Hi, we need a pool cleaning robot with a caddy to wheel it to the water and store it on. We sell only online, to owners of private pools. What comes back now has leaked, won't sink or arrived cracked, and there is no dealer to put it right. Plan on 30,000 a year. It will retail near 700 euros, so aim for a factory cost of 170 euros, packed.

It cleans the floor and walls of pools up to 4 m deep in a two-hour cycle, travels at least 10 m a minute, and takes in leaves, sand and fine dust. It has to sink by itself. It runs from the 24 V DC, 4 A poolside supply we already buy (3.8 kg, it rides on the caddy too) through an 11 mm floating cable. Rate it 78 W and IP68. People lift it out full of water, which is 250 N, and some will haul it up by the cable with the same force. The caddy gets pulled up steps with 150 N. Keep the robot under 11 kg dry, and robot plus caddy under 13.5 kg, without cable and supply. While it is closed, no child's finger (5.6 mm) may reach the pump's blades. It lives in chlorinated water and summer sun. Emptying needs no tools, and owners should be able to change wearing parts with a cross-head screwdriver. It all ships in one carton, 800 x 620 x 500 mm inside, with next to nothing for the customer to assemble.

The maker is an appliance firm. It does sheet metal, welding, machining, plastics and rubber moulding, extrusion, die casting, bar and tube work, coating and circuit board assembly, and has the usual suppliers for motors, seals, bearings, belts and filter media.

# The design

Handling loads this machine harder than cleaning does. It is lifted full of water with 250 N, hauled by its cable with 250 N, and now and then a wheel jams and stalls the drive. At 4 m the water presses with 0.4 bar, so I design the dry parts for 0.5 bar.

The first choice is where the dirt goes. A bag under the floor is cheap, but the owner must turn over a dripping robot to reach it. I put a bucket in from the top instead. Water enters three floor ports of 90 x 16 mm, lifts soft flaps and drops its dirt. It then crosses two pleated cartridges into a central tunnel and leaves upward through the lid. Each pleated pack is 250 x 123 mm, and folding gives it about three times its flat area. The rising jet also presses the robot against the floor or wall.

**Staying on the wall**

Two drive motors would steer. The second adds 0.97 kg, which takes a 9.75 kg robot to 10.7 kg, and it needs its own seals and driver. At 170 euros I take one motor. The robot then changes lane only by running askew up and down the walls, so coverage depends on the pool.

The motor gives 55 rpm and 1.2 N m rated, 2.4 N m stalled. On 72 mm wheels that is π x 0.072 x 55 = 12.4 m/min, and 1.2 / 0.036 = 33 N of push. The robot weighs about 4 N in water, so the tyres slip long before the motor stalls. The surplus is for grit, seals and belts.

From the motor to axles 280 mm apart, a gear train of the pulleys' size needs five gears between the axles on each side, all in sandy water. One toothed belt a side replaces them. Each is 20 mm wide with 78 teeth at 10 mm pitch, of elastic polyurethane, and goes on with 0.7% stretch, so there is no tensioner to set. At stall it pulls 2.4 / 0.0239 = 100 N. The main pulley runs in two bushes of its own, so the motor's shaft carries torque only, through a 3 mm cross pin. Each shear plane of the pin sees 2.4 / 0.010 = 240 N, or 34 MPa. The roller tubes take the drive across to the left wheels. The belts' lower runs hang 8 mm below the robot's floor and keep it from grounding on a ridge.

Bearings are moulded acetal bushes running wet against pulleys of glass-filled PBT. Ball bearings would need seals at every corner, and the price rules them out.

The pump motor turns an axial impeller at 2,700 rpm. With a 38 mm lead I estimate 4.4 L/s, still to be tested. Through about 3,300 mm² that is 1.3 m/s and roughly 6 N of thrust. Holding 4 N on a wall then asks for a friction coefficient near 0.7, less whatever suction under the floor adds. This is the thinnest margin in the design.

To sink, the robot must lose its air. There are two 4 mm vents behind the hood's crest, gaps in the lid's ribs that lead to them, seven slots under the hinge, and notches in the left flank. Foam in the right panel balances the gear motor.

**Keeping the motors dry and cool**

Both motors and the board sit in one box. Die-cast aluminium would shed heat but needs coating against chlorine and costs more. I choose moulded polypropylene with 4 mm walls, ribbed on its long sides. Its cover closes on a 3 mm O-ring in a 2.3 mm groove, 23% squeeze, with sixteen screws.

Plastic leaves the pump motor's heat with little way out. It takes 63 W and delivers 0.15 x 283 = 42 W, so about 20 W must leave. A turned brass seal housing lies on the motor's face and stands in the pump's inflow. It also lines up the motor with its two lip seals. The motor hangs from the cover, and a ring on the box's floor holds its foot within about 0.2 mm, so that a dropped carton doesn't swing 1.6 kg on four plastic bosses.

The motors draw 2.62 + 0.63 = 3.25 A, which is 78 W at 24 V. The board limits the drive to 1.25 A and throttles the pump to keep the sum under 3.85 A, inside the supply's 4 A.

The cable ends in a moulded plug in a bulkhead socket. A fork on the plug's neck bears on the base's wall, so a straight pull on the cable doesn't reach the socket. At 250 N its soft shoulder sees nearly 6 MPa.

**Materials and processes**

At 30,000 a year nearly everything is injection moulded, with 0.5 to 1 degree of draft and slides for the side holes. The lid takes the most sun and is ASA. The base, panels and handle are cheaper ABS. Constant sections, the handle's bar and the roller tubes, are extruded and sawn. Metal in the water is stainless 316 or brass, apart from the button's spring, of 304, the spring clips on the hinge pin and the small springs in the shaft seals.

**From carton to pool edge**

The handle's bar is a sealed float on two arms that share the lid's 5 mm hinge pin. Each arm lifts 125 N, 7.2 mm from the nearest bored knuckle: 900 N mm over 12.3 mm³ is 73 MPa. With all 250 N on one arm it is 147 MPa, and annealed 316 yields at about 205.

The caddy is a moulded tray with 125 mm wheels, a post and a grip. The robot rests on its floor, with the wheels hanging beside the tray and the brush free of it, though by under 1 mm at the front lip, so storage and transport don't flatten them. For the robot's weight alone, tipping back takes 96 x 285 / 717 = 38 N at the grip. That bends the 25.4 x 1.5 mm aluminium post at its collar to 38 x 627 / 636 = 37 MPa. The 150 N lift, 65 mm off the post's line, gives 15 MPa. Straight across the post it would give 150 x 627 / 636 = 148 MPa; 6063-T6 yields at about 170.

The motor unit is built and leak-tested on the bench, lowered into the base, slid sideways into its wall and held by four screws. Rollers, belts, panels and wheels follow, then cable, filter, lid and handle. To change a belt, the owner takes off two wheels, a panel with four screws, and the pulleys' loose flanges. All of it is cross-head.

**Against the brief**

- Speed: met, 12.4 m/min without slip against 10.
- Floor and walls in two hours: to be tested, for grip with the pump's inflow guarded and for coverage without steering. If it slips, the tyres need a grippier compound, since the pump already takes its full share of the 78 W; if it misses lanes, the robot needs the second drive motor. The brush turns with the wheels at almost their diameter, 73 mm against 72, so it sweeps more than it scrubs.
- Leaves and sand: to be tested. Fine dust: missed in part. Gaps of about 0.2 mm at the tunnel's ends and 0.3 mm round the pump shroud bypass the cartridges. Before release, soft lips on the bucket must close both against the pump's suction, yet let the air under its deck rise past the shroud, and it must still drop home by hand. Their shape and softness have to be worked out by trial, and the model doesn't have them yet.
- Sinking by itself: to be tested, with the bucket's lips in. Air leaves slowly at first, and 0.4 L of it cancels the 4 N; if that much stays trapped in all, another vent must go in where it lies.
- 24 V, 4 A, 78 W: met. IP68 at 4 m, and the motor's temperature over a cycle: to be tested.
- Mass: met, robot 9.75 kg of 11, and 11.85 kg of 13.5 with an estimated 2.1 kg caddy.
- Lifting, cable and step loads: the pin and post have margin. The plastic round them and the plug's neck are to be tested.
- Robot and supply on the caddy, 13.55 kg or 133 N: to be tested on the tray.
- Child's finger: met, the guard's slots over the impeller being 5.3 mm against 5.6. With the bucket out, a finger could also come in under the shroud, where the inflow is 12 mm high. An owner may forget to switch off the supply, so a fixed bar round the shroud's foot splits that height into two slots of 5.2 mm. Bar and posts take about a fifth of the opening. The 4.4 L/s don't count this loss, so the grip on the wall will be somewhat less than worked out above.
- Chlorine and sun: to be tested. ABS panels and handle will fade before the lid and grow brittle; if an aged handle fails at 250 N, it must be ASA too. The seal housing's C360 brass can lose its zinc in this water and has to become a dezincification-resistant grade.
- Emptying without tools: met, but the robot must come off the caddy first, because the post blocks the lid.
- Owner repairs: met for tyres, belts, cartridges and the brush with its tube. Shaft seals and the panels' bushes are pressed in and need a workshop. So I sell the panels with their bushes in, and the motor unit as a leak-tested exchange part, though a dear one; both go on with cross-head screws. Thread-forming screws in plastic won't stand endless refitting.
- Carton: met for room; a drop is to be tested. Robot on tray is about 555 x 446 x 267 mm, and the post with its grip, 706 mm long, lies on top. That leaves 233 mm of height for the grip's 158, and 245 mm beside the tray for cable and supply. The customer fits one screw and nut, which also takes an 8 mm spanner.
- Cost: not costed, so the 170 euros aren't shown; parts, moulds and packing must be priced before release. The single drive motor, plain bushes and plastic motor box serve it.
- The hook carries eight loops, about 9 m of cable; more needs further loops. The brief gives no length, so the buyer has to be asked.

design.py (build123d, millimetres) builds the pieces and their assembly, and ends with product, the parts list, where each made piece names the folder of its shop programs. Its other words: bodies: what moves as one, the first standing still; joins: how the copies of a body hold; joints: a tree, each at 0 in the pose drawn; after: joints that move first; holds_by: the pair that keeps a setting, or hand, or load; lifts_off: kept on by its weight, or free to be pulled out; loose: taken away before the rest moves; stops: copies that meet at the end of a range; couples: gears, screws, belts and cables; springs: their two ends; cables: drawn only; order: each copy with the way it comes from, and how far; show: about six seconds of the product at work; comes_out: pulls right out; limbs: a latch, tab or flap that bends as part of its piece; carries: the load of its use; yearly: how many are made in a year; spec: the ratings, loads, sizes and flows of such a product; drives: what moves each axis. Part 1 of 3:

FILE: design.py
"""Corded pool cleaning robot on its caddy.

One gear motor turns four wheels and two rollers through two toothed belts. A pump motor draws water through three
floor ports, a bucket and two pleated cartridges, and throws it out through the lid.
x runs across, y to the rear, z up. The robot's sizes count from the pool floor under its middle, the caddy's from the ground.
"""
import math
from functools import cache

from build123d import *


SHELL, WALL, THIN = 4, 3, 2.5  # walls of base, panels and lid; of inner mouldings; of small ones
DRAFT, SLIM = 1, 0.6  # degrees; SLIM on deep walls, ribs and bores
SIDES = (-1, 1)
CUT, KEEP = Mode.SUBTRACT, Mode.INTERSECT
ROD_CHAMFER = 0.5
LIFT = 36  # the robot's wheels above the ground while it lies on the caddy

# Thread-forming screws, ISO 7049: size: (pilot hole, clearance hole, boss)
SCREW = {2.9: (2.3, 3.3, 6.4), 3.5: (2.8, 3.9, 8), 4.2: (3.4, 4.6, 9.5), 4.8: (3.8, 5.2, 11)}

# Base
AXLE_Y, AXLE_Z = 140, 37
SIDE_X, SIDE_WALL = 137, 3
FLOOR_Z, RIM_Z, BUMPER_Z = 17, 137, 68
RIM_Y, BUMPER_Y = 143, 165
BUMPER_LEAN = (BUMPER_Y - RIM_Y) / (RIM_Z - BUMPER_Z)
TUB = [(94.9, FLOOR_Z), (98, 45.8), (109.8, 67.3), (126.9, 77.4), (127.9, RIM_Z)]  # outside of the tub, round the roller
TUB_ROOM = [(91.3, FLOOR_Z + SHELL), (94.1, 47), (106.9, 70.2), (123, 79.7), (124, RIM_Z)]
WAVE = [(0, 158), (30, 163), (72, 169), (125, 141)]  # top edge of the flanks: valley, turn, crest, foot
NOSE = [(40, 102), (62, 106), (82, 118), (106, 131), (132, RIM_Z + 0.3)]  # seam between lid and bumper
LAMP_X, LAMP_Z, LAMP_DEPTH = (71, 124), (83, 104), 1.2  # blind panels in the bumper
FINGER_X, FINGER_Y, FINGER_Z = 32, -144, 88
BUMPER_RIBS = [(-1, NOSE[0][1] - 2, (41.5,)), (1, RIM_Z - 2, (18, 58, 104))]  # end of the robot, top, places
VENTS = [((14, 21, 28), (-138, -131)), ((38, 45, 52, 59, 66), (-145, -133))]  # they let the air out from under the front bumper
REAR_VENTS_X, REAR_VENT_Y, REAR_VENT_Z = (-116, -86, -36, 0, 36, 86, 116), 139, 122  # a slot under the hinge lets the air out of each cell of the rear bumper
FLANK_VENT_Y, FLANK_VENT_Z = (57, 67), 160  # a notch in each crest of the left flank lets the air out of the hollow panel
PORTS = [(0, -1), (-70, 1), (70, 1)]  # intake ports: middle, end of the robot
PORT_LONG, PORT_Y = 90, (68, 84)
DRAIN_X, DRAIN_Y, DRAIN_Z = (84, 124), (-116, -94.6), (48, 75)
PAD_X, PAD_HOLLOW_X, PAD_R = 130.3, 134.5, 10  # a pad on each side wall fills the end of the bucket's tunnel
KEY_X, KEY_Y = 16, -113  # two ribs enter the channel in the bucket's front, and refuse its back
PANEL_SCREWS = [(s * y, z) for s in SIDES for y, z in ((46, 130), (92, 77))]
PANEL_SEAT_X = 160

# Side panels
PANEL_X = (173, 178, 184, 191)  # faces of plate, field, fender and skirt
PANEL_LIP_Z, ARCH_R = 52, 40
FIELD = [(0, 143), (30, 148), (74, 155), (137, 125)]
FENDER = [(66, 60), (86, 92), (112, 108), (147, 107)]
SKIRT = [(92, 27), (70, 52)]
CHEVRON = [(-15, 8), (4, 7), (20, 0), (4, -7), (-15, -8), (-7, 0)]
SHELF_Z, PANEL_RIBS_Y = 102.5, (72, 104)
OVAL, CREASE_Z, GILLS_Z = (46, 17), 119, (66, 71, 83, 88)

# Lid: an arch about a line across the robot, with a raised hood and a shield on it
ARCH_Z, BAND_R, WING_R = 31.5, 175, 172
LID_X, BAND_X, LID_EDGE_R = 166.5, 140, 7
HOOD = [  # angle from upright; half widths of foot and shoulder; radii of shoulder and crown; shield: half widths of foot and top, rise
    (-72, 80, 72, 174.5, 176.5, 20, 6, 0.05),
    (-60, 80, 72, 175.5, 179.5, 24, 7, 0.05),
    (-56, 80, 72, 176.0, 181.0, 26, 9, 0.8),
    (-51, 81, 72, 177.0, 182.5, 40, 22, 6.2),
    (-45, 82, 73, 178.0, 184.5, 54, 42, 7.0),
    (-38, 83, 74, 179.5, 187.0, 63, 54, 7.0),
    (-30, 87, 77, 181.0, 188.5, 69, 61, 7.0),
    (-18, 104, 94, 180.5, 189.5, 72, 64, 7.0),
    (-5, 122, 112, 180.0, 191.0, 73, 65, 6.5),
    (8, 131, 121, 180.5, 197.5, 71, 63, 4.0),
    (20, 134, 126, 180.5, 212.5, 62, 48, 0.05),
    (30, 134, 127, 180.0, 223.5, 56, 42, 0.05),
    (38, 133, 126, 178.5, 215.0, 56, 42, 0.05),
    (46, 132, 125, 176.5, 193.5, 56, 42, 0.05),
    (56, 131, 124, 174.5, 178.5, 56, 42, 0.05),
]
WELL_R, WELL_Z, WELL_DISH = 54, 208, ((55.5, 225), (80, 238))
OUTLET_R, OUTLET_Z, OUTLET_VANES = 37, (198, 226), 5
WINDOW = [(0, -116), (46, -102), (52, -80), (52, -53), (0, -65)]  # tip, lower corner, flank, upper corner, dip
PANE, WELL_PANE_R, WELL_PANE_GAP = 1.5, (42.5, 53.5), 110
BUTTON, BUTTON_Z, BUTTON_FACE_Y, BUTTON_LEAN, BUTTON_TRAVEL = (28, 17), 134, -152.5, 19, 8.5
CATCH_Y, CATCH_BACK_Y, CATCH_PEG_X, STEM_D, GUIDE_LONG = -127.5, -123.85, 9, 6, 10
CRADLE_X, CRADLE_Y = 7.5, -146.5  # two ribs bear the button while the lid presses it back
TONGUE = [(-147.6, 126), (-151.5, 111), (-158, 105)]  # the ramp inside the lid's nose that does so
BULKHEAD_Y, SEAM = -126, 0.15  # the lid's ribs shut on the base's front wall and on the bucket's arches with this gap
HOOD_VENTS, HOOD_VENT_D = [(s * 10, 113) for s in SIDES], 4  # behind the hood's crest: they let the air out, so that the robot sinks
AIR_WAY = 10  # a gap at the top of each rib across the lid's hollow leads the air to them
SPRING_D, SPRING_WIRE, SPRING_LONG, SPRING_FREE, SPRING_COILS = 12, 0.8, 19, 30, 5
HINGE_Y, HINGE_Z, HINGE_D, KNUCKLE_R, LID_OPENS = 152, 144, 5, 6.5, 90
HINGE_CAP_X, HINGE_SLOT_R = SIDE_X - 2.4, HINGE_D / 2 + 0.2
BASE_KNUCKLES, LID_KNUCKLES, CHEEK_X = (30, 42, 80, 92), (10, 55, 67), (107, 110.7)
HANDLE_LONG, HANDLE_LEAN, FLOAT, FLOAT_X = 67, 32, (43, 28), 109  # the handle swings on the lid's pin; on the caddy it leans on the post
HANDLE_SWING = (-33.9, 118.5)  # from there forward to the lid, and back to the bumper
ARM_X, CAP_X, FLOAT_END = (111, 121), 86, 2

# Running gear; along an axle, sizes count from the robot's middle
PULLEY_END_X = 175.6
WHEEL_X, WHEEL_R, WHEEL_WIDE, TREAD_RIBS, RIM_R = 179, 36, 27, 40, 28.5
TYRE_LIP, TYRE_KEYS = 1.5, 5
BELT_X, PITCH, PULLEY_TEETH, BELT_TEETH = (144, 164), 10, 15, 78  # T10 tooth form
BELT_LAND, BELT_TOOTH, BELT_BACK, BELT_LUG = -0.925, -3.425, 1.6, 4.5  # heights over the pitch line
PITCH_R = PULLEY_TEETH * PITCH / (2 * math.pi)
FLANGE_R, FLANGE_X, CHEEK_RING_X = 27, (141, 143.5), (164.6, 166.8)
DRIVE_Z, IDLER_Y, IDLER_Z, IDLER_R, IDLER_PIN, IDLER_PIN_X = 72, 52, 62.5, 20.4, 8, (137.5, 172.5)
JOURNAL_D, BUSH_WALL, BUSH_LONG, BUSH_X, BUSH_KEY = 17, 2, 5, (139, 168.8), (3, 1.2)
DRIVE_JOURNAL_D, MAIN_PULLEY_X = 28, (134, 173.8)  # the main pulley's inner journal lies round the shear pin
PRESS, BUSH_PLAY = 0.08, 0.22  # idler pins and outer bushes are pressed in; the inner bushes lie keyed between wall and pulley
STUB_X, STUB_HEX, STUB_END_X = (130.3, 133.3), 11.6, 192
ROLLER_X, DISC_X, TUBE_D, TUBE_WALL = 117, 119.5, 44, 3
BRUSH_X, BRUSH_R, BRUSH_FINS = 108, 36.5, 20
JAW, JAW_SPLIT, JAW_REACH = 9.6, -4, (-15, 8)  # the block that joins roller and stub axle
JAW_SCREW_X, JAW_PLAY = 125.2, 1  # its slot takes up the scatter of base and tube

# Motor unit
BOX_X, BOX_Y, BOX_Z, BOX_WALL, BOX_R = (-102, 118), 40, (25, 150), 4, 14
BOX_FLANGE, GROOVE, CORD = 12, (-1, 3, 2.3), 3  # O-ring groove: from and to outside the box, depth
COVER_Z = BOX_Z[1] + BOX_WALL
RIM_SCREWS = [(x, s * 47.5) for s in SIDES for x in range(-81, 100, 36)] + [(x, s * 23) for s in SIDES for x in (BOX_X[0] - 7.5, BOX_X[1] + 7.5)]
BOX_RIBS_X = range(-72, 91, 18)
BOX_FEET = [(x, s * 14) for s in SIDES for x in (-72, 100)]
GEARHEAD, GEARHEAD_X, DRIVE_CAN_D, DRIVE_CAN_X, DRIVE_FOOT_Z = 60, (86, 113.5), 52, 41, 39
DRIVE_SCREWS = [(x, s * 30) for s in SIDES for x in (52, 78)]
SHAFT_D, SHAFT_END_D, SHAFT_FLAT, SHAFT_X, SHEAR_PIN_X, SHEAR_PIN = 10, 8, 3, (97, 113.5, 143.5), 138, (3, 20)
SEAL_D, SEAL_WIDE, DRIVE_SEAL_X, PUMP_SEAL_Z = 22, 7, 117, 143
DRIVE_SPIGOT_D, SEAL_BOSS_D, SEAL_BOSS_X = 18, 29, 133  # the spigot centres the gear motor on the seals, their boss the box in the base
PUMP_D, PUMP_Z, PUMP_SHAFT_D, PUMP_FLANGE, PUMP_SPIGOT_D = 68, (38, 138), 8, 65, 16
HOUSING_D, HOUSING_FLANGE_D, HOUSING_TOP = 34, 40, 157.5
HOUSING_RING, HOUSING_GROOVE = (31, 2), (147, 149.7)  # O-ring: bore, cord
PUMP_SCREWS = [(a * 27.5, b * 27.5) for a in SIDES for b in SIDES]
IMPELLER_R, IMPELLER_Z, BLADES, BLADE_SPAN, BLADE_LEAD, BLADE_THICK = 33, (166, 183), 3, 96, 38, 2
SHROUD_R, SHROUD_Z, STATOR_Z, GUARD_R, INFLOW_SLOT = 34, (163, 197), 189, (6.4, 13.5, 20.6, 27.7), 5.2
SHROUD_SCREWS = [(a * 31, b * 31) for a in SIDES for b in SIDES]
BOARD, BOARD_AT, BOARD_THICK = (56, 64), (-66, 0, 44), 1.6
BOARD_HOLES = [(a * 23, b * 27) for a in SIDES for b in SIDES]
SOCKETS = {"supply": (-10, 25), "pump": (10, 25), "drive": (10, -25)}  # JST VH headers, 3.96 mm pitch
SOCKET_PITCH = 3.96
INLET_D, INLET_FLATS, INLET_LONG, INLET_THREAD, INLET_BORE = 20, 25, 10, 11, 10  # M20 x 1.5
CABLE_D, CABLE_Z, CABLE_END_D, CABLE_NECK_D, CABLE_END_LONG = 11, 129, 15.5, 12, 84

# Filter
BUCKET_X, BUCKET_Z, BUCKET_WALL, BUCKET_ARCH_R, BUCKET_RIM_Z = 132.1, FLOOR_Z + SHELL, 3.5, 165, 136
BUCKET = [(90.3, BUCKET_Z), (93.8, 47.1), (106.7, 70.4), (121.8, 79.3), (122.6, BUCKET_RIM_Z)]  # its slopes lie on the tub's, and shut round the drains
BUCKET_ROOM = [(87.2, BUCKET_Z + BUCKET_WALL), (90.4, 48.2), (104.1, 72.9), (118.3, 81.3), (119.1, BUCKET_RIM_Z)]
BUCKET_LIP = (141, 80)  # to lift it by: reach, half length
TUNNEL_Y, SILL_Z, DECK_Z, POST_X, BRIDGE_X, HATCH_Y = 56.5, 60, 176, 119, 48, 45
RIM_DIP = [(76, BUCKET_RIM_Z - 8), (85, BUCKET_RIM_Z + 2)]  # in the front and rear walls
DECK_TOP, TUNNEL_END_Z = DECK_Z + BUCKET_WALL, COVER_Z + 1.5
CARTRIDGE_X, CARTRIDGE_Y, CARTRIDGE_Z, PLEATS = 128, (58.5, 72.6), (54, DECK_TOP), 42
CARTRIDGE_KEY = 5  # one end of a cartridge is so much deeper, and so is its slot
DOOR_X, DOOR_Y, DOOR_HINGE, DOOR_LUG_Y, DOOR_OPENS = (48.4, 117), 49, (122, DECK_TOP + 5), 30, 100
FLAP_Y, FLAP_THICK, STUD_Y, STUDS_X, STUD_D, STUD_NECK = (60.3, 86.3), 1.5, 63.8, (-36, 0, 36), 3, 1.8
DOOR_PIN, DOOR_EYE = (3, 8), 3.4
TAB_Y, TAB_Z, TAB_BENDS = 6, DECK_Z - 10, 5  # the door's snap tab: half width, height of its catch, degrees
OUTFALL_X, OUTFALL_Z, OUTFALL_HIGH, OUTFALL_EDGE = (90, 118), 63.5, 14, 2.1  # the bucket's drain ports; the wall is thinned for the flap's hook
SCREEN_Y, SCREEN_THICK = (-OUTFALL_HIGH - 3, 8.5), 0.3

# Caddy
TRAY_X, TRAY_EDGE_Z, TRAY_R, TRAY_WALL = 176, 14, 16, 3.5
TRAY = [(-185, 0), (-184, 57), (-173, 57), (-165, 32), (-112, 32), (-92, LIFT + FLOOR_Z), (92, LIFT + FLOOR_Z), (112, 32), (166, 32), (198, 102), (300, 102), (322, 76), (324, 0)]
TRAY_DECK_X, TRAY_TRACK_Z, TRAY_POCKETS = 130, 40, ((22, 100), (-62, 62))
TRAY_GUTTERS_X, TRAY_GUTTER_Y, TRAY_STRAPS_X, TRAY_CHEEK_D = ((-160, -76), (-58, 58), (76, 160)), (-149, -131), (122, 152), 44
TRAY_SHELF = ((-95, 95), (250, 368), 94)  # for the supply
TRAY_RIBS_X, TRAY_KEELS_X, TRAY_KEEL_Z, TRAY_RIBS_Y, TRAY_PAD = (66, 126), (36, 96), 7, (-140, -76, 76, 140), (100, 226)
POST_Y, POST_D, POST_WALL, POST_Z, POST_SCREWS_Z, CROSS_HOLE = 220, 25.4, 1.5, (85, 725), (141, 715), 5.5
SOCKET_Z, COLLAR_Z, COLLAR_R, SPOT_X, SPOT_D = 130, 152, 17, 15.6, 12
CADDY_AXLE_Y, CADDY_AXLE_D, CADDY_WHEEL_R, CADDY_WHEEL_X, CADDY_SPOKES, CADDY_RIBS = 285, 9.525, 62.5, (180, 212), 10, 40
CADDY_HUB_OUT, CAP_PLAY = 3, 0.4
GRIP_Z, BAR_Y, BAR_Z, BAR_R, BAR_X, BAR_RIBS = 673, 285, 779, 11.5, 66, 13
SADDLE_X, SADDLE_Y, SADDLE_Z, SADDLE_R, HOOK_X, HOOK_Z = 49, 141, 705, 150, 61, (736, 745)
SADDLE_HOLE, SADDLE_HOLE_D, SADDLE_DART, FLUTE_R, FLUTE_DEEP = (28, 192), 8, (7, 182), 60, 1.5
GRIP_ARM = [(230, 20, 706), (243, 36, 718), (256, 47, 738), (268, 53, 758), (278, 56, 770)]  # y, middle, underside

# The cable's loops on the hook: place on the saddle (y, layer), right (x, z), bottom (x, y, z), left (x, z)
LOOPS = [
    ((151, 0), (199, 474), (29, -22, 272), (-156, 505)),
    ((162, 0), (152, 547), (-17, 42, 278), (-153, 499)),
    ((156, 1), (170, 556), (4, 151, 326), (-184, 541)),
    ((168, 1), (158, 537), (-1, 165, 338), (-171, 527)),
    ((174, 0), (125, 504), (37, 177, 275), (-95, 565)),
    ((179, 1), (150, 535), (6, 177, 353), (-144, 536)),
    ((185, 0), (142, 533), (-13, 189, 360), (-153, 529)),
    ((197, 0), (124, 541), (-17, 200, 368), (-128, 542)),
]
SLEEVE = [(-220, -22, 186), (-200, -58, 226), (-162, -74, 250)]
TAIL = [(-128, -66, 281), (-105, -30, 320), (-103, 10, 368), (-116, 55, 435), (-135, 90, 515), (-126, 120, 610)]
PLUG_AT = (-8, 335, 95)
STRAP = [(40, 171, 233), (40, 166, 250), (39, 185, 257), (26, 214, 252), (0, POST_Y + 17, 250)]  # half of the rubber strap that ties the handle to the post


def lean(height, draft=SLIM):
    return height * math.tan(math.radians(draft))


def both(half):
    """A half outline and its mirror image, as one run of points."""
    return [(-u, v) for u, v in half[::-1] if u] + list(half)


def flip(point):
    return -point[0], point[1]


def polar(r, angle):
    return r * math.cos(math.radians(angle)), r * math.sin(math.radians(angle))


def figure(points, radius=0):
    """A flat face through the points; a pair of points in a list is an arc through the first to the second."""
    at, edges = points[0], []
    for step in [*points[1:], points[0]]:
        to = step[1] if isinstance(step, list) else step
        if to != at:
            edges.append(Edge.make_three_point_arc(at, step[0], to) if isinstance(step, list) else Edge.make_line(at, to))
        at = to
    face = Face(Wire(edges))
    face = face if face.normal_at().Z > 0 else Face(Wire([e.reversed() for e in edges[::-1]]))
    return face.fillet_2d(radius, face.vertices()) if radius else face


def oblong(us, vs, radius=0):
    return figure([(us[0], vs[0]), (us[1], vs[0]), (us[1], vs[1]), (us[0], vs[1])], radius)


def oval(size, at=(0, 0), angle=0):
    return Pos(*at) * Rot(0, 0, angle) * Face(Wire([Edge.make_ellipse(size[0] / 2, size[1] / 2, start_angle=a, end_angle=a + 90) for a in range(0, 360, 90)]))


def grown(face, by):
    """An outline of lines and arcs moved outward, edge for edge."""
    corners = face.outer_wire().order_edges()
    ends = [(e.position_at(0), e.position_at(0.5), e.position_at(1), e) for e in corners]
    turn = math.copysign(1, sum(a.cross(m).Z + m.cross(b).Z for a, m, b, _ in ends))
    out = lambda edge, t: edge.tangent_at(t).cross(Vector(0, 0, turn))
    mitre = lambda m, n: (m + n) * (by / (1 + m.dot(n)))
    moved = [tuple(a + mitre(out(corners[k - 1], 1), out(e, 0)))[:2] for k, (a, _, _, e) in enumerate(ends)]
    steps = [to if e.geom_type == GeomType.LINE else [tuple(m + out(e, 0.5) * by)[:2], to] for (_, m, _, e), to in zip(ends, moved[1:] + moved[:1])]
    return figure([moved[0], *steps])


def prism(face, axis, start, end, draft=0, to=None):
    """The face drawn out along an axis, narrowing by the draft or blending into a second face. Across X the face is (y, z), across Y (x, z)."""
    place = {"X": lambda v: Plane.YZ.offset(v), "Y": lambda v: Plane.XZ.offset(-v), "Z": lambda v: Plane.XY.offset(v)}[axis]
    if not draft and to is None:
        return Solid.extrude(place(start).location * face, place(end).origin - place(start).origin)
    to = to or grown(face, -lean(abs(end - start), draft))
    return Solid.make_loft([(place(v).location * f).outer_wire() for v, f in ((start, face), (end, to))], ruled=True)


def block(us, vs, axis, start, end, draft=0, radius=0):
    """A drafted pad, rib or pocket with a rectangular root."""
    (u0, u1), (v0, v1), k = sorted(us), sorted(vs), lean(abs(end - start), draft)
    tip = oblong((u0 + k, u1 - k), (v0 + k, v1 - k), radius and radius - k) if draft else None
    return prism(oblong((u0, u1), (v0, v1), radius), axis, start, end, to=tip)


def peg(d, at, axis, start, end, draft=0):
    """A boss, pin or hole, d across at its start."""
    point = lambda v: Vector({"X": (v, *at), "Y": (at[0], v, at[1]), "Z": (*at, v)}[axis])
    plane, long = Plane(point(start), z_dir=point(end) - point(start)), abs(end - start)
    return Solid.make_cone(d / 2, d / 2 - lean(long, draft), long, plane) if draft else Solid.make_cylinder(d / 2, long, plane)


def lead_in(d, at, axis, mouth, inward, size=0.6):
    """The chamfer at the mouth of a hole, which runs inward (1 or -1) along the axis."""
    return peg(d + 2 * size + 0.4, at, axis, mouth - 0.2 * inward, mouth + (size + 0.1) * inward, 45)


def turned(profile):
    """The (radius, z) outline revolved about z."""
    return Solid.revolve(Plane.XZ.location * figure(profile), 360, Axis.Z)


def fin(face, middle, thick, z0, z1, axis="X"):
    """A rib with that outline, thick at height z0 and drafted toward z1."""
    far, tip = 400, thick / 2 - lean(abs(z1 - z0))
    wedge = figure([(middle - thick / 2, z0), (middle + thick / 2, z0), (middle + tip, z1), (middle - tip, z1)])
    if axis == "X":
        return common(prism(face, "X", middle - thick, middle + thick), prism(wedge, "Y", -far, far))
    return common(prism(face, "Y", middle - thick, middle + thick), prism(wedge, "X", -far, far))


def common(a, b):
    with BuildPart() as shared:
        add(a)
        add(b, mode=KEEP)
    return shared.part


def hexagon(flats):
    return figure([polar(flats / math.sqrt(3), 60 * k) for k in range(6)])


def eased(rows, count):
    """Rows at even steps of their first size, on smooth curves that never overshoot."""
    rates = [[(v - u) / (b[0] - a[0]) for u, v in zip(a, b)] for a, b in zip(rows, rows[1:])]
    slopes = [rates[0], *([2 * p * q / (p + q) if p * q > 0 else 0 for p, q in zip(a, b)] for a, b in zip(rates, rates[1:])), rates[-1]]
    out = []
    for i in range(count):
        s = rows[0][0] + (rows[-1][0] - rows[0][0]) * i / (count - 1)
        k = max(j for j in range(len(rows) - 1) if j == 0 or rows[j][0] <= s)
        h = rows[k + 1][0] - rows[k][0]
        t = (s - rows[k][0]) / h
        out.append([(1 + 2 * t) * (1 - t) ** 2 * a + t * (1 - t) ** 2 * h * p + t * t * (3 - 2 * t) * b + t * t * (t - 1) * h * q for a, b, p, q in zip(rows[k], rows[k + 1], slopes[k], slopes[k + 1])])
    return out


def beside(points, by):
    """The run of points moved to its right by so much, with mitred corners."""
    ways = [(Vector(b) - Vector(a)).normalized() for a, b in zip(points, points[1:])]
    right = [Vector(w.Y, -w.X) for w in (ways[0], *ways, ways[-1])]
    moved = [Vector(p) + (m + n) * (by / (1 + m.dot(n))) for p, m, n in zip(points, right, right[1:])]
    return [(p.X, p.Y) for p in moved]


# ---------------------------------------------------------------- base and side panels

def bumper_y(z):
    return RIM_Y + (RIM_Z - z) * BUMPER_LEAN


def wavy(wave, drop=0):
    """A wavy top edge from rear to front, as three arcs."""
    valley, turn, crest, foot = [(y, z - drop) for y, z in wave]
    return [foot, [crest, turn], [valley, flip(turn)], [flip(crest), flip(foot)]]


def flank(low):
    """The robot seen from the side: the wavy top over the given rear corner points."""
    return figure([*both(low), (RIM_Y, RIM_Z), *wavy(WAVE), (-RIM_Y, RIM_Z)])


def nose(drop, level):
    """What lies between the seam of lid and bumper and that level, seen from the front."""
    a, b, c, d, e = beside([(0, NOSE[0][1]), *NOSE], drop)[1:]
    end = (SIDE_X + 3, e[1])
    return figure([flip(end), flip(e), [flip(d), flip(c)], [flip(b), flip(a)], a, [b, c], [d, e], end, (end[0], level), (-end[0], level)])


def between_walls(wide_z, narrow_z):
    """The room between the side walls, drafted."""
    x = SIDE_X - SIDE_WALL
    return prism(figure(both([(x, wide_z), (x - lean(abs(wide_z - narrow_z), 0.52), narrow_z)])), "Y", -200, 200)


def bumper_dip(inset):
    """The front bumper drops away under the lid's nose, with a finger recess in its middle."""
    back = CATCH_Y + 2 * inset
    with BuildPart() as dip:
        add(prism(nose(inset, 160), "Y", -182, -110))
        add(prism(figure([(-185, 60), (back - 0.7, 60), (back + 0.3, 165), (-185, 165)]), "X", -150, 150), mode=KEEP)
        add(block((-FINGER_X - inset, FINGER_X + inset), (-178, FINGER_Y + inset), "Z", FINGER_Z - inset, 110, -3, 5 + inset))
    return dip.part


def rear_vents():
    return [block((x - 1.8, x + 1.8), (REAR_VENT_Y, BUMPER_Y), "Z", RIM_Z + 1, REAR_VENT_Z, DRAFT) for x in REAR_VENTS_X]


def knuckle(foot):
    """A hinge knuckle seen from the side, with the given points as its foot."""
    at = lambda angle: (HINGE_Y + polar(KNUCKLE_R, angle)[0], HINGE_Z + polar(KNUCKLE_R, angle)[1])
    return figure([at(2), [at(80), at(160)], *foot])


def idler_places(side):
    """The right belt runs over the main pulley, the left over a third idler in its place."""
    return [(s * IDLER_Y, IDLER_Z) for s in SIDES] + [(0, DRIVE_Z)] * (side < 0)


def bush_seat(at, journal=JOURNAL_D, play=BUSH_PLAY):
    """A round seat with a keyway below, seen from the side."""
    (wide, high), r = BUSH_KEY, journal / 2 + BUSH_WALL
    return (Pos(*at) * (Face(Wire.make_circle(r + (PRESS + play) / 2)) + oblong((-wide / 2, wide / 2), (-r - high, 0)))).face()


def tunnel_y(z):
    return TUNNEL_Y - lean(z - BUCKET_Z)


def tunnel_end(inset):
    """The opening in the bucket's side, seen from there."""
    low, top = BUCKET_Z - 2 + inset, TUNNEL_END_Z - inset
    face = figure(both([(tunnel_y(low) - inset, low), (tunnel_y(top) - inset, top)]))
    return face.fillet_2d(PAD_R - inset, face.vertices().group_by(Axis.Y)[-1])


def pad_x(z):
    return PAD_X + lean(z - BUCKET_Z)


def cable_z(x):
    """The cable's end stands square on the motor box's drafted wall, and so falls a little outward."""
    return CABLE_Z - lean(x + BOX_X[0])


def catch_plate():
    return figure(both([(26, RIM_Z - 14), (20, BUTTON_Z + 12)]), 2)


def drive_bore():
    """The seat of the main pulley's inner bush, and in line with it the pilot for the motor box."""
    at, floor = (0, DRIVE_Z), SEAL_BOSS_X + 0.5
    return [prism(bush_seat(at, DRIVE_JOURNAL_D), "X", BUSH_X[0] + 1, floor), peg(SEAL_BOSS_D - 0.2, at, "X", floor + 1, PAD_X - 1)]


def cable_way():
    return peg(CABLE_END_D + 0.7, (0, cable_z(SIDE_X)), "X", -SIDE_X, 1 - PAD_X, DRAFT)


@cache
def make_base():
    pilot, clear, boss = SCREW[4.2]
    skirt = SHELL * math.hypot(1, BUMPER_LEAN)
    with BuildPart() as base:
        add(prism(flank([(AXLE_Y + 10, FLOOR_Z), (AXLE_Y + 19, 30), (BUMPER_Y, BUMPER_Z)]), "X", -SIDE_X, SIDE_X))
        room = prism(figure(both([*TUB_ROOM, (180, RIM_Z), (180, 175)])), "X", -SIDE_X, SIDE_X)
        add(common(room, between_walls(RIM_Z + 40, FLOOR_Z)), mode=CUT)
        for end in SIDES:  # roller bays, open below and hollow behind the bumpers
            bay = [(TUB[0][0] - 0.5, FLOOR_Z - 4.7), *TUB[1:-1], (TUB[-1][0], RIM_Z - SHELL), (bumper_y(RIM_Z - SHELL) - skirt, RIM_Z - SHELL), (BUMPER_Y - skirt, BUMPER_Z), (180, BUMPER_Z), (180, FLOOR_Z - 4.7)]
            bay = common(prism(figure([(end * y, z) for y, z in bay]), "X", -SIDE_X, SIDE_X), between_walls(FLOOR_Z - 5, RIM_Z))
            add(bay - bumper_dip(SHELL) if end < 0 else bay, mode=CUT)
        add(bumper_dip(0), mode=CUT)
        tunnel = prism(figure(both([(pad_x(0), 0), (pad_x(DECK_Z), DECK_Z)])), "Y", -AXLE_Y, AXLE_Y)
        add([prism(tunnel_end(0.2), "X", s * (PAD_X - 1), s * (SIDE_X - 1)) - tunnel for s in SIDES])
        add([prism(tunnel_end(WALL), "X", s * PAD_HOLLOW_X, s * (SIDE_X + 1)) for s in SIDES], mode=CUT)
        key = figure([(-TUB_ROOM[3][0] - 2, 77), (KEY_Y + 0.6, 72), (KEY_Y, RIM_Z - 8), (KEY_Y - 3, RIM_Z - 5), (-TUB_ROOM[3][0] - 2, RIM_Z - 5)])
        add([fin(key, s * KEY_X, 3.2, 71, RIM_Z) for s in SIDES])
        stay = lambda end, top: figure([(end * (TUB[3][0] - 1), 79), (end * (bumper_y(79) - 2), 79), (end * (bumper_y(top) - 2), top), (end * (TUB[3][0] - 1), top)])
        add([fin(stay(end, top), s * x, 2.8, top, 78) for end, top, xs in BUMPER_RIBS for x in xs for s in SIDES])
        # bumper: blind panels, vents, drain windows
        low, high = LAMP_Z
        depth = [(bumper_y(low) + 2, low), (bumper_y(low) - LAMP_DEPTH, low), (bumper_y(high - 4) - LAMP_DEPTH, high - 4), (bumper_y(high - 4) - LAMP_DEPTH - 0.2, high + 6), (bumper_y(low) + 2, high + 6)]
        add([common(prism(figure([(end * y, z) for y, z in depth]), "X", -SIDE_X, SIDE_X), block([s * x for x in LAMP_X], (end * 120, end * 180), "Z", low - 1, high + 8, -3)) for end in SIDES for s in SIDES], mode=CUT)
        add([block((s * x - 1.8, s * x + 1.8), ys, "Z", 95, 125) for xs, ys in VENTS for x in xs for s in SIDES], mode=CUT)
        add(rear_vents(), mode=CUT)
        add([block((-SIDE_X - 1, -PAD_X), [s * y for y in FLANK_VENT_Y], "Z", WAVE[2][1] + 2, FLANK_VENT_Z, DRAFT) for s in SIDES], mode=CUT)
        add([block([s * x for x in DRAIN_X], DRAIN_Y, "Z", DRAIN_Z[0] - 4, DRAIN_Z[1] + 6) for s in SIDES], mode=CUT)
        # catch plate with the button's cradle and guide
        dip, well_z = NOSE[0][1] - 1, FINGER_Z - 1
        bearer = figure([(CATCH_Y + 1, dip), (FINGER_Y + 3, dip), (FINGER_Y + 3, well_z), (CRADLE_Y - 0.5, well_z), (CRADLE_Y, BUTTON_Z - 5), (CATCH_Y + 1, BUTTON_Z - 5)])
        sweep = lambda by: oval([d + by for d in BUTTON], (0, BUTTON_Z))
        add([fin(bearer, s * CRADLE_X, 3.2, well_z - 1, BUTTON_Z) - prism(sweep(0.6), "Y", CATCH_Y + 2, CRADLE_Y - 1, to=sweep(0.36)) for s in SIDES])
        add(prism(catch_plate(), "Y", CATCH_Y, CATCH_BACK_Y - 0.4))
        add(peg(STEM_D + 3.9, (0, BUTTON_Z), "Y", CATCH_Y + 1, CATCH_Y - GUIDE_LONG, SLIM))
        add(peg(STEM_D + 0.3, (0, BUTTON_Z), "Y", CATCH_BACK_Y + 2, CATCH_Y - GUIDE_LONG - 1, -SLIM), mode=CUT)
        add([peg(3.5, (s * CATCH_PEG_X, BUTTON_Z), "Y", CATCH_BACK_Y + 2, CATCH_Y - 1) for s in SIDES], mode=CUT)
        # floor: intake ports, pads for the motor unit
        add([block((x - PORT_LONG / 2, x + PORT_LONG / 2), [end * y for y in PORT_Y], "Z", FLOOR_Z - 1, FLOOR_Z + SHELL + 1, 0, 3) for x, end in PORTS], mode=CUT)
        add([peg(16.5, at, "Z", FLOOR_Z + 1, BOX_Z[0], 3) for at in BOX_FEET])
        add([peg(11, at, "Z", FLOOR_Z - 1, BOX_Z[0] - WALL, 3) for at in BOX_FEET], mode=CUT)
        add([peg(clear, at, "Z", FLOOR_Z, BOX_Z[0] + 1) for at in BOX_FEET], mode=CUT)
        # hinge: two bored knuckles and four cradles a side
        foot_z, r = 80, HINGE_SLOT_R
        cradle = knuckle([(RIM_Y + 3, RIM_Z - 1), (RIM_Y - 1.5, RIM_Z - 2), (bumper_y(foot_z) - 3, foot_z), (HINGE_Y + KNUCKLE_R + 1, foot_z + 1)])
        for s in SIDES:
            add([fin(cradle, s * x, 3.8, foot_z, HINGE_Z + 7) for x in (*BASE_KNUCKLES, ARM_X[1] + 1.9, SIDE_X - 4.2)])
        add(prism(figure([(HINGE_Y - r, HINGE_Z), [(HINGE_Y, HINGE_Z - r), (HINGE_Y + r, HINGE_Z)], (HINGE_Y + r + 0.4, HINGE_Z + 8), (HINGE_Y - r - 0.4, HINGE_Z + 8)]), "X", -100, 100), mode=CUT)
        add([peg(HINGE_D + 0.2, (HINGE_Y, HINGE_Z), "X", s * (SIDE_X + 1), s * ARM_X[0]) for s in SIDES], mode=CUT)
        # side walls: bearing seats, bosses for idler pins and panels, ways for shaft and cable
        out = lambda side, d, at, start, end, draft=0: peg(d, at, "X", side * start, side * end, draft)
        axles, pins = [(s, (y, AXLE_Z)) for s in SIDES for y in (-AXLE_Y, AXLE_Y)], [(s, at) for s in SIDES for at in idler_places(s)]
        bushes = [*((s, at, JOURNAL_D + 2 * BUSH_WALL) for s, at in axles), (1, (0, DRIVE_Z), DRIVE_JOURNAL_D + 2 * BUSH_WALL)]
        root, pin_top = PAD_HOLLOW_X - 0.3, BELT_X[0] + 2
        add([*(out(s, d + 6.2, at, root, BUSH_X[0], 3) for s, at, d in bushes), *(out(s, IDLER_PIN + 6.1, at, root, pin_top, DRAFT) for s, at in pins),
             *(out(s, boss + 0.8, at, root, PANEL_SEAT_X, SLIM) for s in SIDES for at in PANEL_SCREWS)])
        add([*(prism(bush_seat(at), "X", s * (BUSH_X[0] + 1), s * (SIDE_X - 4.6)) for s, at in axles), *drive_bore(), cable_way(),
             *(out(s, IDLER_PIN - PRESS, at, pin_top + 1, IDLER_PIN_X[0]) + out(s, IDLER_PIN - 2.2, at, pin_top, PAD_HOLLOW_X - 1, DRAFT) for s, at in pins),
             *(out(s, pilot + 0.2, at, PANEL_SEAT_X + 1, SIDE_X - SIDE_WALL / 2, 0.52) for s in SIDES for at in PANEL_SCREWS)], mode=CUT)
        add([*(lead_in(d, at, "X", s * BUSH_X[0], -s) for s, at, d in bushes), *(lead_in(IDLER_PIN - PRESS, at, "X", s * pin_top, -s) for s, at in pins)], mode=CUT)
    return base.part


def arch_edge(angle):
    y, z = polar(ARCH_R, angle)
    return AXLE_Y + y, AXLE_Z + z


def fender_outline():
    """The band over both wheel arches and the sill between them."""
    low, mid, high = arch_edge(205), arch_edge(135), arch_edge(64)
    return figure([flip(high), [flip(mid), flip(low)], low, [mid, high], *both(FENDER)[::-1]])


@cache
def panel_skin(inset):
    """The stepped outside of the right panel, or with an inset the room in it."""
    plate, field, fender, skirt = PANEL_X
    lip = (bumper_y(PANEL_LIP_Z), PANEL_LIP_Z)
    field_outline = figure([*both([(55, 40), (104, 94), (140, 94)]), *wavy(FIELD)])
    with BuildPart() as skin:
        side, edge = flank([(lip[0], -20), lip]), plate - 4 - 0.4 * inset
        add(prism(grown(side, -inset), "X", SIDE_X + 0.3 - inset, edge, to=grown(side, -inset - 0.6)))
        add(prism(grown(side, -inset - 0.6), "X", edge, plate - inset, to=grown(side, -3.6 - 0.55 * inset)))
        for face, root, top, slope in ((field_outline, plate, field, 25), (fender_outline(), plate, fender, 20), (figure(both(SKIRT)), fender, skirt, 25)):
            at = lambda x: grown(face, -lean(x - root, slope) - inset / math.cos(math.radians(slope)))
            add(prism(at(root - inset - 0.5), "X", root - inset - 0.5, top - inset, to=at(top - inset)))
    return skin.part


def panel_edge():
    """The panel is open underneath, where the belt runs out; its plate reaches down round the axles."""
    with BuildPart() as edge:
        add(block((-200, 200), (-30, PANEL_LIP_Z), "X", SIDE_X - 5, PANEL_X[0] - SHELL - 0.01))
        add(prism(figure(both([(AXLE_Y + 10, FLOOR_Z), (AXLE_Y + 20, 30), (AXLE_Y + 24, PANEL_LIP_Z), (200, PANEL_LIP_Z), (200, -30)])), "X", SIDE_X - 5, PANEL_X[-1]))
    return edge.part


def bush_boss(at, end, draft=3):
    return peg(JOURNAL_D + 2 * BUSH_WALL + 5.6, at, "X", BUSH_X[1], end, draft)


def bush_bore(at, end):
    return prism(bush_seat(at, play=-PRESS), "X", BUSH_X[1] - 1, end) + lead_in(JOURNAL_D + 2 * BUSH_WALL, at, "X", BUSH_X[1], 1)


def pin_boss(at):
    return peg(IDLER_PIN + 5.8, at, "X", PANEL_X[1] - 1, BELT_X[1] + 1.3, DRAFT)


def pin_bore(at):
    """The idler pins, which stand fast in the base, pilot the panel by these."""
    return peg(IDLER_PIN + 0.3, at, "X", BELT_X[1], PANEL_X[1] - SHELL, SLIM) + lead_in(IDLER_PIN + 0.3, at, "X", BELT_X[1] + 1.3, 1, 1)


@cache
def side_panel():
    clear = SCREW[4.2][1]
    plate, field, fender, skirt = PANEL_X
    axles, pins = [(y, AXLE_Z) for y in (-AXLE_Y, AXLE_Y)], idler_places(1)
    (upper_y, upper_z), (lower_y, lower_z) = PANEL_SCREWS[2:]
    with BuildPart() as panel:
        add(panel_skin(0))
        add([panel_skin(SHELL), panel_edge()], mode=CUT)
        # bearing seats, outer seats of the idler pins, screw wells
        add([*(bush_boss(at, BUSH_X[1] + BUSH_LONG) for at in axles), *(pin_boss(at) for at in pins),
             *(peg(14.6, (y, z), "X", (fender if z == lower_z else field) - 1, PANEL_SEAT_X, DRAFT) for y, z in PANEL_SCREWS)])
        # a shelf 0.9 over the belt's lugs keeps its 2.5 high teeth in the main pulley
        add(common(block((-BUMPER_Y, BUMPER_Y), (SHELF_Z - WALL / 2, SHELF_Z + WALL / 2), "X", fender - 1, SIDE_X + 2, SLIM), panel_skin(SHELL / 2)))
        # ornament: a crease, gills by the wheels, an oval between two chevrons
        add([prism(figure([(-130, CREASE_Z), (0, CREASE_Z - 1.2), (130, CREASE_Z), (0, CREASE_Z + 1.2)]), "X", field - 1, field + 0.8),
             *(block([s * (lower_y + u + 0.5 * (z - lower_z)) for u in (-9, 8)], (z - 1.1, z + 1.1), "X", fender - 1, fender + 1.5, 0, 1) for z in GILLS_Z for s in SIDES)])
        add([prism(oval(OVAL, (0, cable_z(field))), "X", field - 1, field + 1),
             *(prism(figure([(s * (upper_y + u), upper_z + v) for u, v in CHEVRON]), "X", field - 1, field + 1) for s in SIDES)], mode=CUT)
        add([*(bush_bore(at, field) for at in axles), *(pin_bore(at) for at in pins),
             *(peg(9, at, "X", PANEL_SEAT_X + WALL, skirt, -DRAFT) for at in PANEL_SCREWS),
             *(peg(clear, at, "X", PANEL_SEAT_X - 1, plate) for at in PANEL_SCREWS)], mode=CUT)
    return panel.part


@cache
def make_right_panel():
    """With the main pulley's outer bearing seat."""
    at = (0, DRIVE_Z)
    with BuildPart() as panel:
        add(side_panel())
        add(bush_boss(at, PANEL_X[1] - 1, -DRAFT))
        add(bush_bore(at, BUSH_X[1] + BUSH_LONG + 0.8), mode=CUT)
    return panel.part


@cache
def make_left_panel():
    """With the cable's hole; inside, the third idler's seat and ribs from the shelf to the top."""
    at, field = (0, DRIVE_Z), PANEL_X[1]
    with BuildPart() as panel:
        add(side_panel())
        add([common(block((s * y - 1.4, s * y + 1.4), (SHELF_Z, 180), "X", field - 1, SIDE_X + 2.5, SLIM), panel_skin(SHELL / 2)) for s in SIDES for y in PANEL_RIBS_Y])
        add(pin_boss(at))
        add([pin_bore(at), peg(CABLE_END_D + 0.5, (0, cable_z(field)), "X", PANEL_X[0], PANEL_X[-1])], mode=CUT)
    return panel.part


@cache
def make_trim_float():
    """Closed-cell foam over the right panel's shelf: it offsets the gear motor, and leaves the robot 4 N heavy in water."""
    end = PANEL_X[1] - SHELL - 0.6
    with BuildPart() as foam:
        add(panel_skin(SHELL + 0.5))
        add(block((-200, 200), (SHELF_Z + 1.5, 200), "X", SIDE_X + 0.5, end, DRAFT), mode=KEEP)
        add([peg(14.2, at, "X", end + 1, SIDE_X, DRAFT) for at in PANEL_SCREWS if at[1] > SHELF_Z], mode=CUT)
    return foam.part


# ---------------------------------------------------------------- lid and handle

def hood_profile(row):
    """Half a hood section from the crown outward, as (x, radius)."""
    _, foot, shoulder, shoulder_r, crown_r, shield_foot, shield_top, rise = row
    dome = lambda x: crown_r - (crown_r - shoulder_r) * (x / shoulder) ** 2
    middle, buried = (shield_foot + shoulder) / 2, 4
    return [(0, crown_r + rise), (shield_top, dome(shield_top) + rise), (shield_foot, dome(shield_foot)), (middle, dome(middle)), (shoulder, shoulder_r),
            (foot + buried * (foot - shoulder) / (shoulder_r - WING_R), WING_R - buried)]


@cache
def hood(inset):
    """The hood as a loft through sections that fan out from the arch's axis."""
    rows = eased(HOOD, 33)
    profiles = [hood_profile(row) for row in rows]
    wires = []
    for k, (row, half) in enumerate(zip(rows, profiles)):
        a, b = max(k - 1, 0), min(k + 1, len(rows) - 1)
        turn = math.radians(rows[b][0] - rows[a][0])
        steep = [math.hypot(1, (q[1] - p[1]) / (r * turn)) for p, q, (_, r) in zip(profiles[a], profiles[b], half)]
        inner = beside(both(half), inset)[len(half) - 1:]
        crown, top, foot, middle, shoulder, root = [(x, r0 + (r - r0) * f) for (x, r), (_, r0), f in zip(inner, half, steep)]
        deep = (root[0] - 6, 140 - inset)
        section = figure([flip(top), [(0, crown[1]), top], foot, [middle, shoulder], root, deep, flip(deep), flip(root), flip(shoulder), [flip(middle), flip(foot)]])
        wires.append((Pos(0, 0, ARCH_Z) * Rot(90 - row[0], 0, 0) * section).outer_wire())
    return Solid.make_loft(wires)


def lid_arch(inset):
    """Wings, shoulder bands and skirts."""
    x, r, edge, low = LID_X - inset, BAND_R - inset, LID_EDGE_R - inset, 105 - inset
    bend = 1 - math.sqrt(0.5)
    half = [(BAND_X - 4 - inset / -3, WING_R - inset), (BAND_X + inset / 3, r), (x - edge, r), [(x - edge * bend, r - edge * bend), (x, r - edge)], (x + lean(r - edge - low, 2.5), low)]
    face = figure([*half, flip(half[4]), flip(half[3][1]), [flip(half[3][0]), flip(half[2])], flip(half[1]), flip(half[0])])
    return Pos(0, 0, ARCH_Z) * Solid.revolve(Rot(90 - HOOD[-1][0] - 1 - inset, 0, 0) * face, HOOD[-1][0] - HOOD[0][0] + 2 + 2 * inset, Axis.X)


def well(inset):
    """The dished hollow in which the outlet stands."""
    (r0, z0), (r1, z1) = WELL_DISH
    return turned([*beside([(0, WELL_Z), (WELL_R, WELL_Z), (r0, z0), (r1, z1)], inset), (r1 + inset, 260), (0, 260)])


@cache
def lid_skin(inset):
    with BuildPart() as skin:
        add(lid_arch(inset))
        add(hood(inset))
        add(well(inset), mode=CUT)
    return skin.part


def lid_seat(rise=0):
    """All that lies under the lid's rim: bumpers and panel tops."""
    edge = RIM_Z + 0.7 + rise
    with BuildPart() as seat:
        add(prism(nose(-0.1 - rise, 0), "Y", -230, -100))
        add(block((-230, 230), (-100, 230), "Z", 0, RIM_Z + 0.1 + rise))
        for s in SIDES:
            top = [(230, edge), (RIM_Y, edge), *wavy(WAVE, -0.6 - rise), (-RIM_Y, edge), (-230, edge)]
            add(prism(figure([(-230, 0), (230, 0), *top]), "X", s * (SIDE_X - SIDE_WALL - 0.6 - rise), s * 230))
    return seat.part


def window_outline(by):
    tip, low, side, high, dip = WINDOW
    face = grown(figure([flip(low), [tip, low], [side, high], [dip, flip(high)], [flip(side), flip(low)]]), by)
    return face.fillet_2d(4 + by / 2, face.vertices())


def well_sector(r0, r1, start, end):
    middle = (start + end) / 2
    return figure([polar(r0, start), polar(r1, start), [polar(r1, middle), polar(r1, end)], polar(r0, end), [polar(r0, middle), polar(r0, start)]])

@cache
def make_lid():
    with BuildPart() as lid:
        add(lid_skin(0))
        add(lid_seat(), mode=CUT)
        add(lid_skin(SHELL), mode=CUT)
        # window, on a ledge
        add(prism(window_outline(0), "Z", 170, 240) - hood(PANE + 0.1), mode=CUT)
        # hinge: two cheeks with a heel that stops the open lid, and six saddles on the pin; ribs under the shoulders
        heel = [(HINGE_Y + HINGE_Z - z, HINGE_Z + bumper_y(z) - HINGE_Y) for z in (130, 124)]
        cheek = figure([(128, RIM_Z + 0.5), (HINGE_Y, HINGE_Z - KNUCKLE_R + 0.1), *heel, (heel[1][0] - 0.5, HINGE_Z), (HINGE_Y + 2, HINGE_Z + 11), (110, HINGE_Z + 30)])
        r = HINGE_SLOT_R
        saddle = figure([(134, RIM_Z + 0.5), (HINGE_Y - 5.5, RIM_Z + 0.5), (HINGE_Y - r - 0.1, HINGE_Z - 3), (HINGE_Y - r, HINGE_Z), [(HINGE_Y, HINGE_Z + r), (HINGE_Y + r, HINGE_Z)], (HINGE_Y + r + 0.1, HINGE_Z - 3),
                         (HINGE_Y + KNUCKLE_R, HINGE_Z - 3), (HINGE_Y + KNUCKLE_R - 1, HINGE_Z + 4), (134, HINGE_Z + 22)])
        with BuildPart(mode=Mode.PRIVATE) as lugs:
            add([fin(cheek, s * sum(CHEEK_X) / 2, CHEEK_X[1] - CHEEK_X[0], RIM_Z, HINGE_Z + 31) for s in SIDES])
            add(peg(HINGE_D + 0.25, (HINGE_Y, HINGE_Z), "X", -ARM_X[1], ARM_X[1]), mode=CUT)
            add([fin(saddle, s * x, 2.8, RIM_Z, 170) for s in SIDES for x in LID_KNUCKLES])
            add(hood(SHELL / 2), mode=CUT)
        rib = lambda s: figure([(s * (BAND_X + u), BAND_R + v) for u, v in ((4, -2), (6.4, -2), (5.8, -10), (4.6, -10))])
        add([lugs.part, *(Pos(0, 0, ARCH_Z) * Solid.revolve(Rot(90 - 32, 0, 0) * rib(s), 64, Axis.X) for s in SIDES)])
        # a bulkhead and two arched ribs shut the room over the bucket, so that the pump draws only through the floor
        edge, arch_x = RIM_Z + SEAM, BUCKET_X - 0.4
        with BuildPart(mode=Mode.PRIVATE) as bulkhead:
            add(fin(oblong((-arch_x, arch_x), (edge, 185)), BULKHEAD_Y, 2.8, 186, RIM_Z - 1, "Y"))
            add(prism(grown(catch_plate(), 0.3), "Y", BULKHEAD_Y - 3, BULKHEAD_Y + 3), mode=CUT)
            add(lid_skin(SHELL / 2), mode=KEEP)
        arch = (Pos(0, ARCH_Z) * Face(Wire.make_circle(WING_R - 1)) & oblong((BULKHEAD_Y, RIM_Y), (edge, 230))) - grown(bucket_side(), SEAM)
        halves = (arch.face() - oblong((-AIR_WAY / 2, AIR_WAY / 2), (edge, 230))).faces()
        add([bulkhead.part, *(fin(half, s * arch_x, WALL, ARCH_Z + WING_R, RIM_Z - 1) for s in SIDES for half in halves)])
        add(fin(figure([*TONGUE, (TONGUE[-1][0] - 1.5, TONGUE[-1][1]), (TONGUE[0][0] - 3.5, TONGUE[0][1])]), 0, WALL, TONGUE[0][1] + 1, TONGUE[-1][1] - 1))
        # openings: window, button, seat of the outlet and three lights in the well
        first, span = WELL_PANE_GAP / 2 - 90, (360 - WELL_PANE_GAP) / 3
        add([prism(window_outline(-3), "Z", 170, 240), peg(2 * OUTLET_R + 0.3, (0, 0), "Z", WELL_Z - SHELL - 1, WELL_Z + 1),
             prism(oval([d + 0.8 for d in BUTTON], (0, BUTTON_Z)), "Y", -135, -170, to=oval([d + 1.6 for d in BUTTON], (0, BUTTON_Z))),
             *(prism(well_sector(WELL_PANE_R[0] + 2, WELL_PANE_R[1] - 2, first + k * span + 3, first + (k + 1) * span - 3), "Z", WELL_Z - SHELL - 1, WELL_Z + 1) for k in range(3))], mode=CUT)
        add([peg(HOOD_VENT_D, at, "Z", WELL_Z, 240) for at in HOOD_VENTS], mode=CUT)
        # underside: a collar that keeps the bucket down, and two ribs from it to each shoulder
        under, low = WELL_Z - SHELL, SHROUD_Z[1] - 0.2
        add(turned([(OUTLET_R + 0.25, under + 1), (OUTLET_R + 3.3, under + 1), (OUTLET_R + 3.1, low), (OUTLET_R + 0.4, low)]))
        with BuildPart(mode=Mode.PRIVATE) as ribs:
            inner = lambda s: oblong((s * (OUTLET_R + 1), s * WELL_R), (under - 3, WELL_Z))
            outer = lambda s: figure([(s * (WELL_R + AIR_WAY), under - 3), (s * BAND_X, under - 3), (s * BAND_X, 230), (s * (WELL_R + AIR_WAY - 1), 230)])
            add([fin(face(s), y, 2.8, 231, under - 4, "Y") for face in (inner, outer) for s in SIDES for y in (-9, 9)])
            add(hood(SHELL / 2), mode=KEEP)
            add(well(SHELL / 2), mode=CUT)
        add(ribs.part)
    return lid.part


@cache
def make_window():
    with BuildPart() as window:
        add(prism(window_outline(-0.15), "Z", 175, 240))
        add(hood(0), mode=KEEP)
        add(hood(PANE), mode=CUT)
    return window.part


def make_well_pane():
    with BuildPart() as pane:
        with BuildSketch():
            add(well_sector(*WELL_PANE_R, WELL_PANE_GAP / 2 - 90, 270 - WELL_PANE_GAP / 2))
        extrude(amount=PANE)
    return pane.part


def make_outlet():
    low, top = OUTLET_Z
    r, bore = OUTLET_R, OUTLET_R - WALL
    with BuildPart() as outlet:
        add(turned([(bore + 0.3, low), (r - 0.3, low), (r, WELL_Z), (r + 5, WELL_Z), (r + 5, WELL_Z + 1.5), (r + 0.6, WELL_Z + 3), (r - 0.4, top - 1.2), (r - 1.4, top), (bore - 1, top), (bore - 1.4, top - 1)]))
        with PolarLocations(0, OUTLET_VANES, -90):
            add(block((2.6, bore + 0.8), (-1.1, 1.1), "Z", top - 1, top - 15, DRAFT))
        add(turned([(2.3, top - 15), (4.5, top - 15), (4.9, top - 1), (0, top), (0, top - 3), (2, top - 3)]))
    return outlet.part


def make_button():
    """An oval cup that stands through the lid's nose and so locks it; z points out of the nose, from the catch plate."""
    face, rim, inner = CATCH_Y - BUTTON_FACE_Y, BUTTON_TRAVEL, [d - 3.6 for d in BUTTON]
    slant = lambda drop: Pos(0, 0, face - drop) * Rot(-BUTTON_LEAN, 0, 0) * Solid.make_box(60, 60, 30).moved(Pos(-30, -30, 0))
    back = CATCH_Y - CATCH_BACK_Y
    with BuildPart() as button:
        add(prism(oval([d + 0.3 for d in BUTTON]), "Z", rim, face + 8, to=oval([d - 1 for d in BUTTON])))
        add(slant(0), mode=CUT)
        fillet(button.faces().filter_by(GeomType.PLANE).sort_by(Axis.Z)[-1].edges(), 1)
        add(prism(oval([d + 0.4 for d in inner]), "Z", rim - 1, face + 8, to=oval([d - 1 for d in inner])) - slant(2.2), mode=CUT)
        add(peg(STEM_D + 0.35, (0, 0), "Z", face + 1, back, SLIM))
        add(block((-CATCH_PEG_X, CATCH_PEG_X), (-0.8, 0.8), "Z", face - 1, SPRING_LONG, DRAFT))  # seat of the spring
        add([peg(3.7, (s * CATCH_PEG_X, 0), "Z", face - 1, back + 0.5, 0.7) for s in SIDES])
        add(slant(0), mode=CUT)
        add(peg(SCREW[2.9][0] + 0.15, (0, 0), "Z", back - 1, face - 3, SLIM), mode=CUT)
    return button.part


def make_button_spring():
    with BuildPart() as spring:
        with BuildSketch():
            Circle(SPRING_D / 2)
            Circle(SPRING_D / 2 - SPRING_WIRE, mode=CUT)
        extrude(amount=SPRING_LONG)
    return spring.part


def rod(d, long):
    with BuildPart() as bar:
        Cylinder(d / 2, long)
        chamfer(bar.edges().filter_by(GeomType.CIRCLE), ROD_CHAMFER)
    return bar.part


def make_hinge_pin():
    return rod(HINGE_D, 2 * (HINGE_CAP_X + 3))


def float_oval(by):
    return oval([d + 2 * by for d in FLOAT], (0, HANDLE_LONG))


def arm_outline(by):
    at = lambda angle: polar(KNUCKLE_R + by, angle)
    return figure([at(195), [at(280), at(2)], [(6.5 + by, 30), (13 + by, HANDLE_LONG - 2)], (-11 - by, HANDLE_LONG - 4), [(-11.5 - by, 24), at(195)]])


def handle_arm():
    """It stands upright on the hinge's axis."""
    inner, outer = ARM_X
    centre, pivot = (0, HANDLE_LONG), (0, 0)
    with BuildPart() as arm:
        add(prism(float_oval(3.1), "X", CAP_X, outer, to=float_oval(2.6)))
        fillet(arm.faces().sort_by(Axis.X)[-1].edges(), 9)
        add(prism(arm_outline(0), "X", inner, outer - 0.5, to=arm_outline(-0.3)))
        hollow = prism(arm_outline(0.1), "X", CAP_X - 1, inner) + prism(arm_outline(-2.5), "X", inner - 1, outer - WALL, to=arm_outline(-2.8))
        add(hollow - prism(float_oval(1.9), "X", CAP_X - 2, outer, to=float_oval(2.6)), mode=CUT)
        add(prism(float_oval(0.4), "X", CAP_X - 1, FLOAT_X, to=float_oval(0.1)), mode=CUT)
        add(prism(float_oval(-1), "X", FLOAT_X - 1, outer - 7, to=float_oval(-1.3)), mode=CUT)
        add(prism(float_oval(-1.3), "X", outer - 7, outer - WALL, to=float_oval(-5)), mode=CUT)
        add(peg(14, centre, "X", outer - 2, FLOAT_X, 2))
        add(peg(9, centre, "X", FLOAT_X + WALL, outer + 1, -DRAFT), mode=CUT)
        add(peg(SCREW[4.2][1], centre, "X", FLOAT_X - 1, outer), mode=CUT)
        add(peg(HINGE_D + 5.4, pivot, "X", outer - 1, inner, DRAFT))
        add(peg(HINGE_D + 0.4, pivot, "X", inner - 1, outer + 1, SLIM), mode=CUT)
    return arm.part


@cache
def make_right_arm():
    return handle_arm()


@cache
def make_left_arm():
    with BuildPart() as arm:
        add(handle_arm())
        mirror(about=Plane.YZ, mode=Mode.REPLACE)
    return arm.part


@cache
def float_section():
    """A hollow oval."""
    pilot, _, boss = SCREW[4.2]  # a web with a screw port
    with BuildSketch() as section:
        Ellipse(FLOAT[0] / 2, FLOAT[1] / 2)
        Ellipse(FLOAT[0] / 2 - THIN, FLOAT[1] / 2 - THIN, mode=CUT)
        Rectangle(2, FLOAT[1] - THIN)
        Circle(boss / 2 - 0.6)
        Circle(pilot / 2, mode=CUT)
    return section.sketch


def make_float():
    with BuildPart() as bar:
        extrude(float_section(), amount=FLOAT_X - FLOAT_END, both=True)
    return bar.part


def make_float_end():
    """Cemented on, it shuts both air chambers; a pad enters each."""
    with BuildPart() as end:
        add(prism(oval(FLOAT), "Z", 0, FLOAT_END))
        with BuildSketch():
            add(oval([d - 2 * THIN - 0.4 for d in FLOAT]))
            Rectangle(SCREW[4.2][2], FLOAT[1], mode=CUT)
        extrude(amount=-1.2)
        add(peg(SCREW[4.2][1], (0, 0), "Z", -1, FLOAT_END + 1), mode=CUT)
    return end.part


# ---------------------------------------------------------------- running gear; z runs along the axle, x points down

def belt_path():
    """The pitch line as (length, curvature), from the middle of the lower run: round the rear pulley, under an idler, over the main pulley, and back."""
    back_r = IDLER_R + BELT_LUG

    def run(a, b, way):
        dy, dz = b[0] - a[0], b[1] - a[1]
        return math.atan2(dz, dy) % math.tau + way * math.asin((PITCH_R + back_r) / math.hypot(dy, dz)), math.sqrt(dy * dy + dz * dz - (PITCH_R + back_r) ** 2)

    (low, first), (high, second) = run((AXLE_Y, AXLE_Z), (IDLER_Y, IDLER_Z), 1), run((IDLER_Y, IDLER_Z), (0, DRIVE_Z), -1)
    half = [(AXLE_Y, 0), (PITCH_R * low, 1 / PITCH_R), (first, 0), (back_r * (low - high), -1 / back_r), (second, 0)]
    return [*half, (2 * PITCH_R * (math.pi - high), 1 / PITCH_R), *half[::-1]]


def on_belt(s, height):
    """The point so far along the pitch line, and so far outside it."""
    y, z, way = 0, AXLE_Z - PITCH_R, 0
    for long, bend in belt_path():
        step, s = min(s, long), s - min(s, long)
        turn = way + step * bend
        y, z = (y + (math.sin(turn) - math.sin(way)) / bend, z - (math.cos(turn) - math.cos(way)) / bend) if bend else (y + step * math.cos(way), z + step * math.sin(way))
        way = turn
    return y + height * math.sin(way), z - height * math.cos(way)


def tooth_place(k):
    """How far along the pitch line a tooth lies; the belt's stretch is drawn into the runs round the idlers."""
    lengths, half = [long for long, _ in belt_path()], BELT_TEETH // 2
    free, start, end = (half - abs(half - k)) * PITCH, sum(lengths[:2]), half * PITCH - lengths[5] / 2
    s = free + (sum(lengths) / 2 - half * PITCH) * min(max((free - start) / (end - start), 0), 1)
    return s if k <= half else sum(lengths) - s
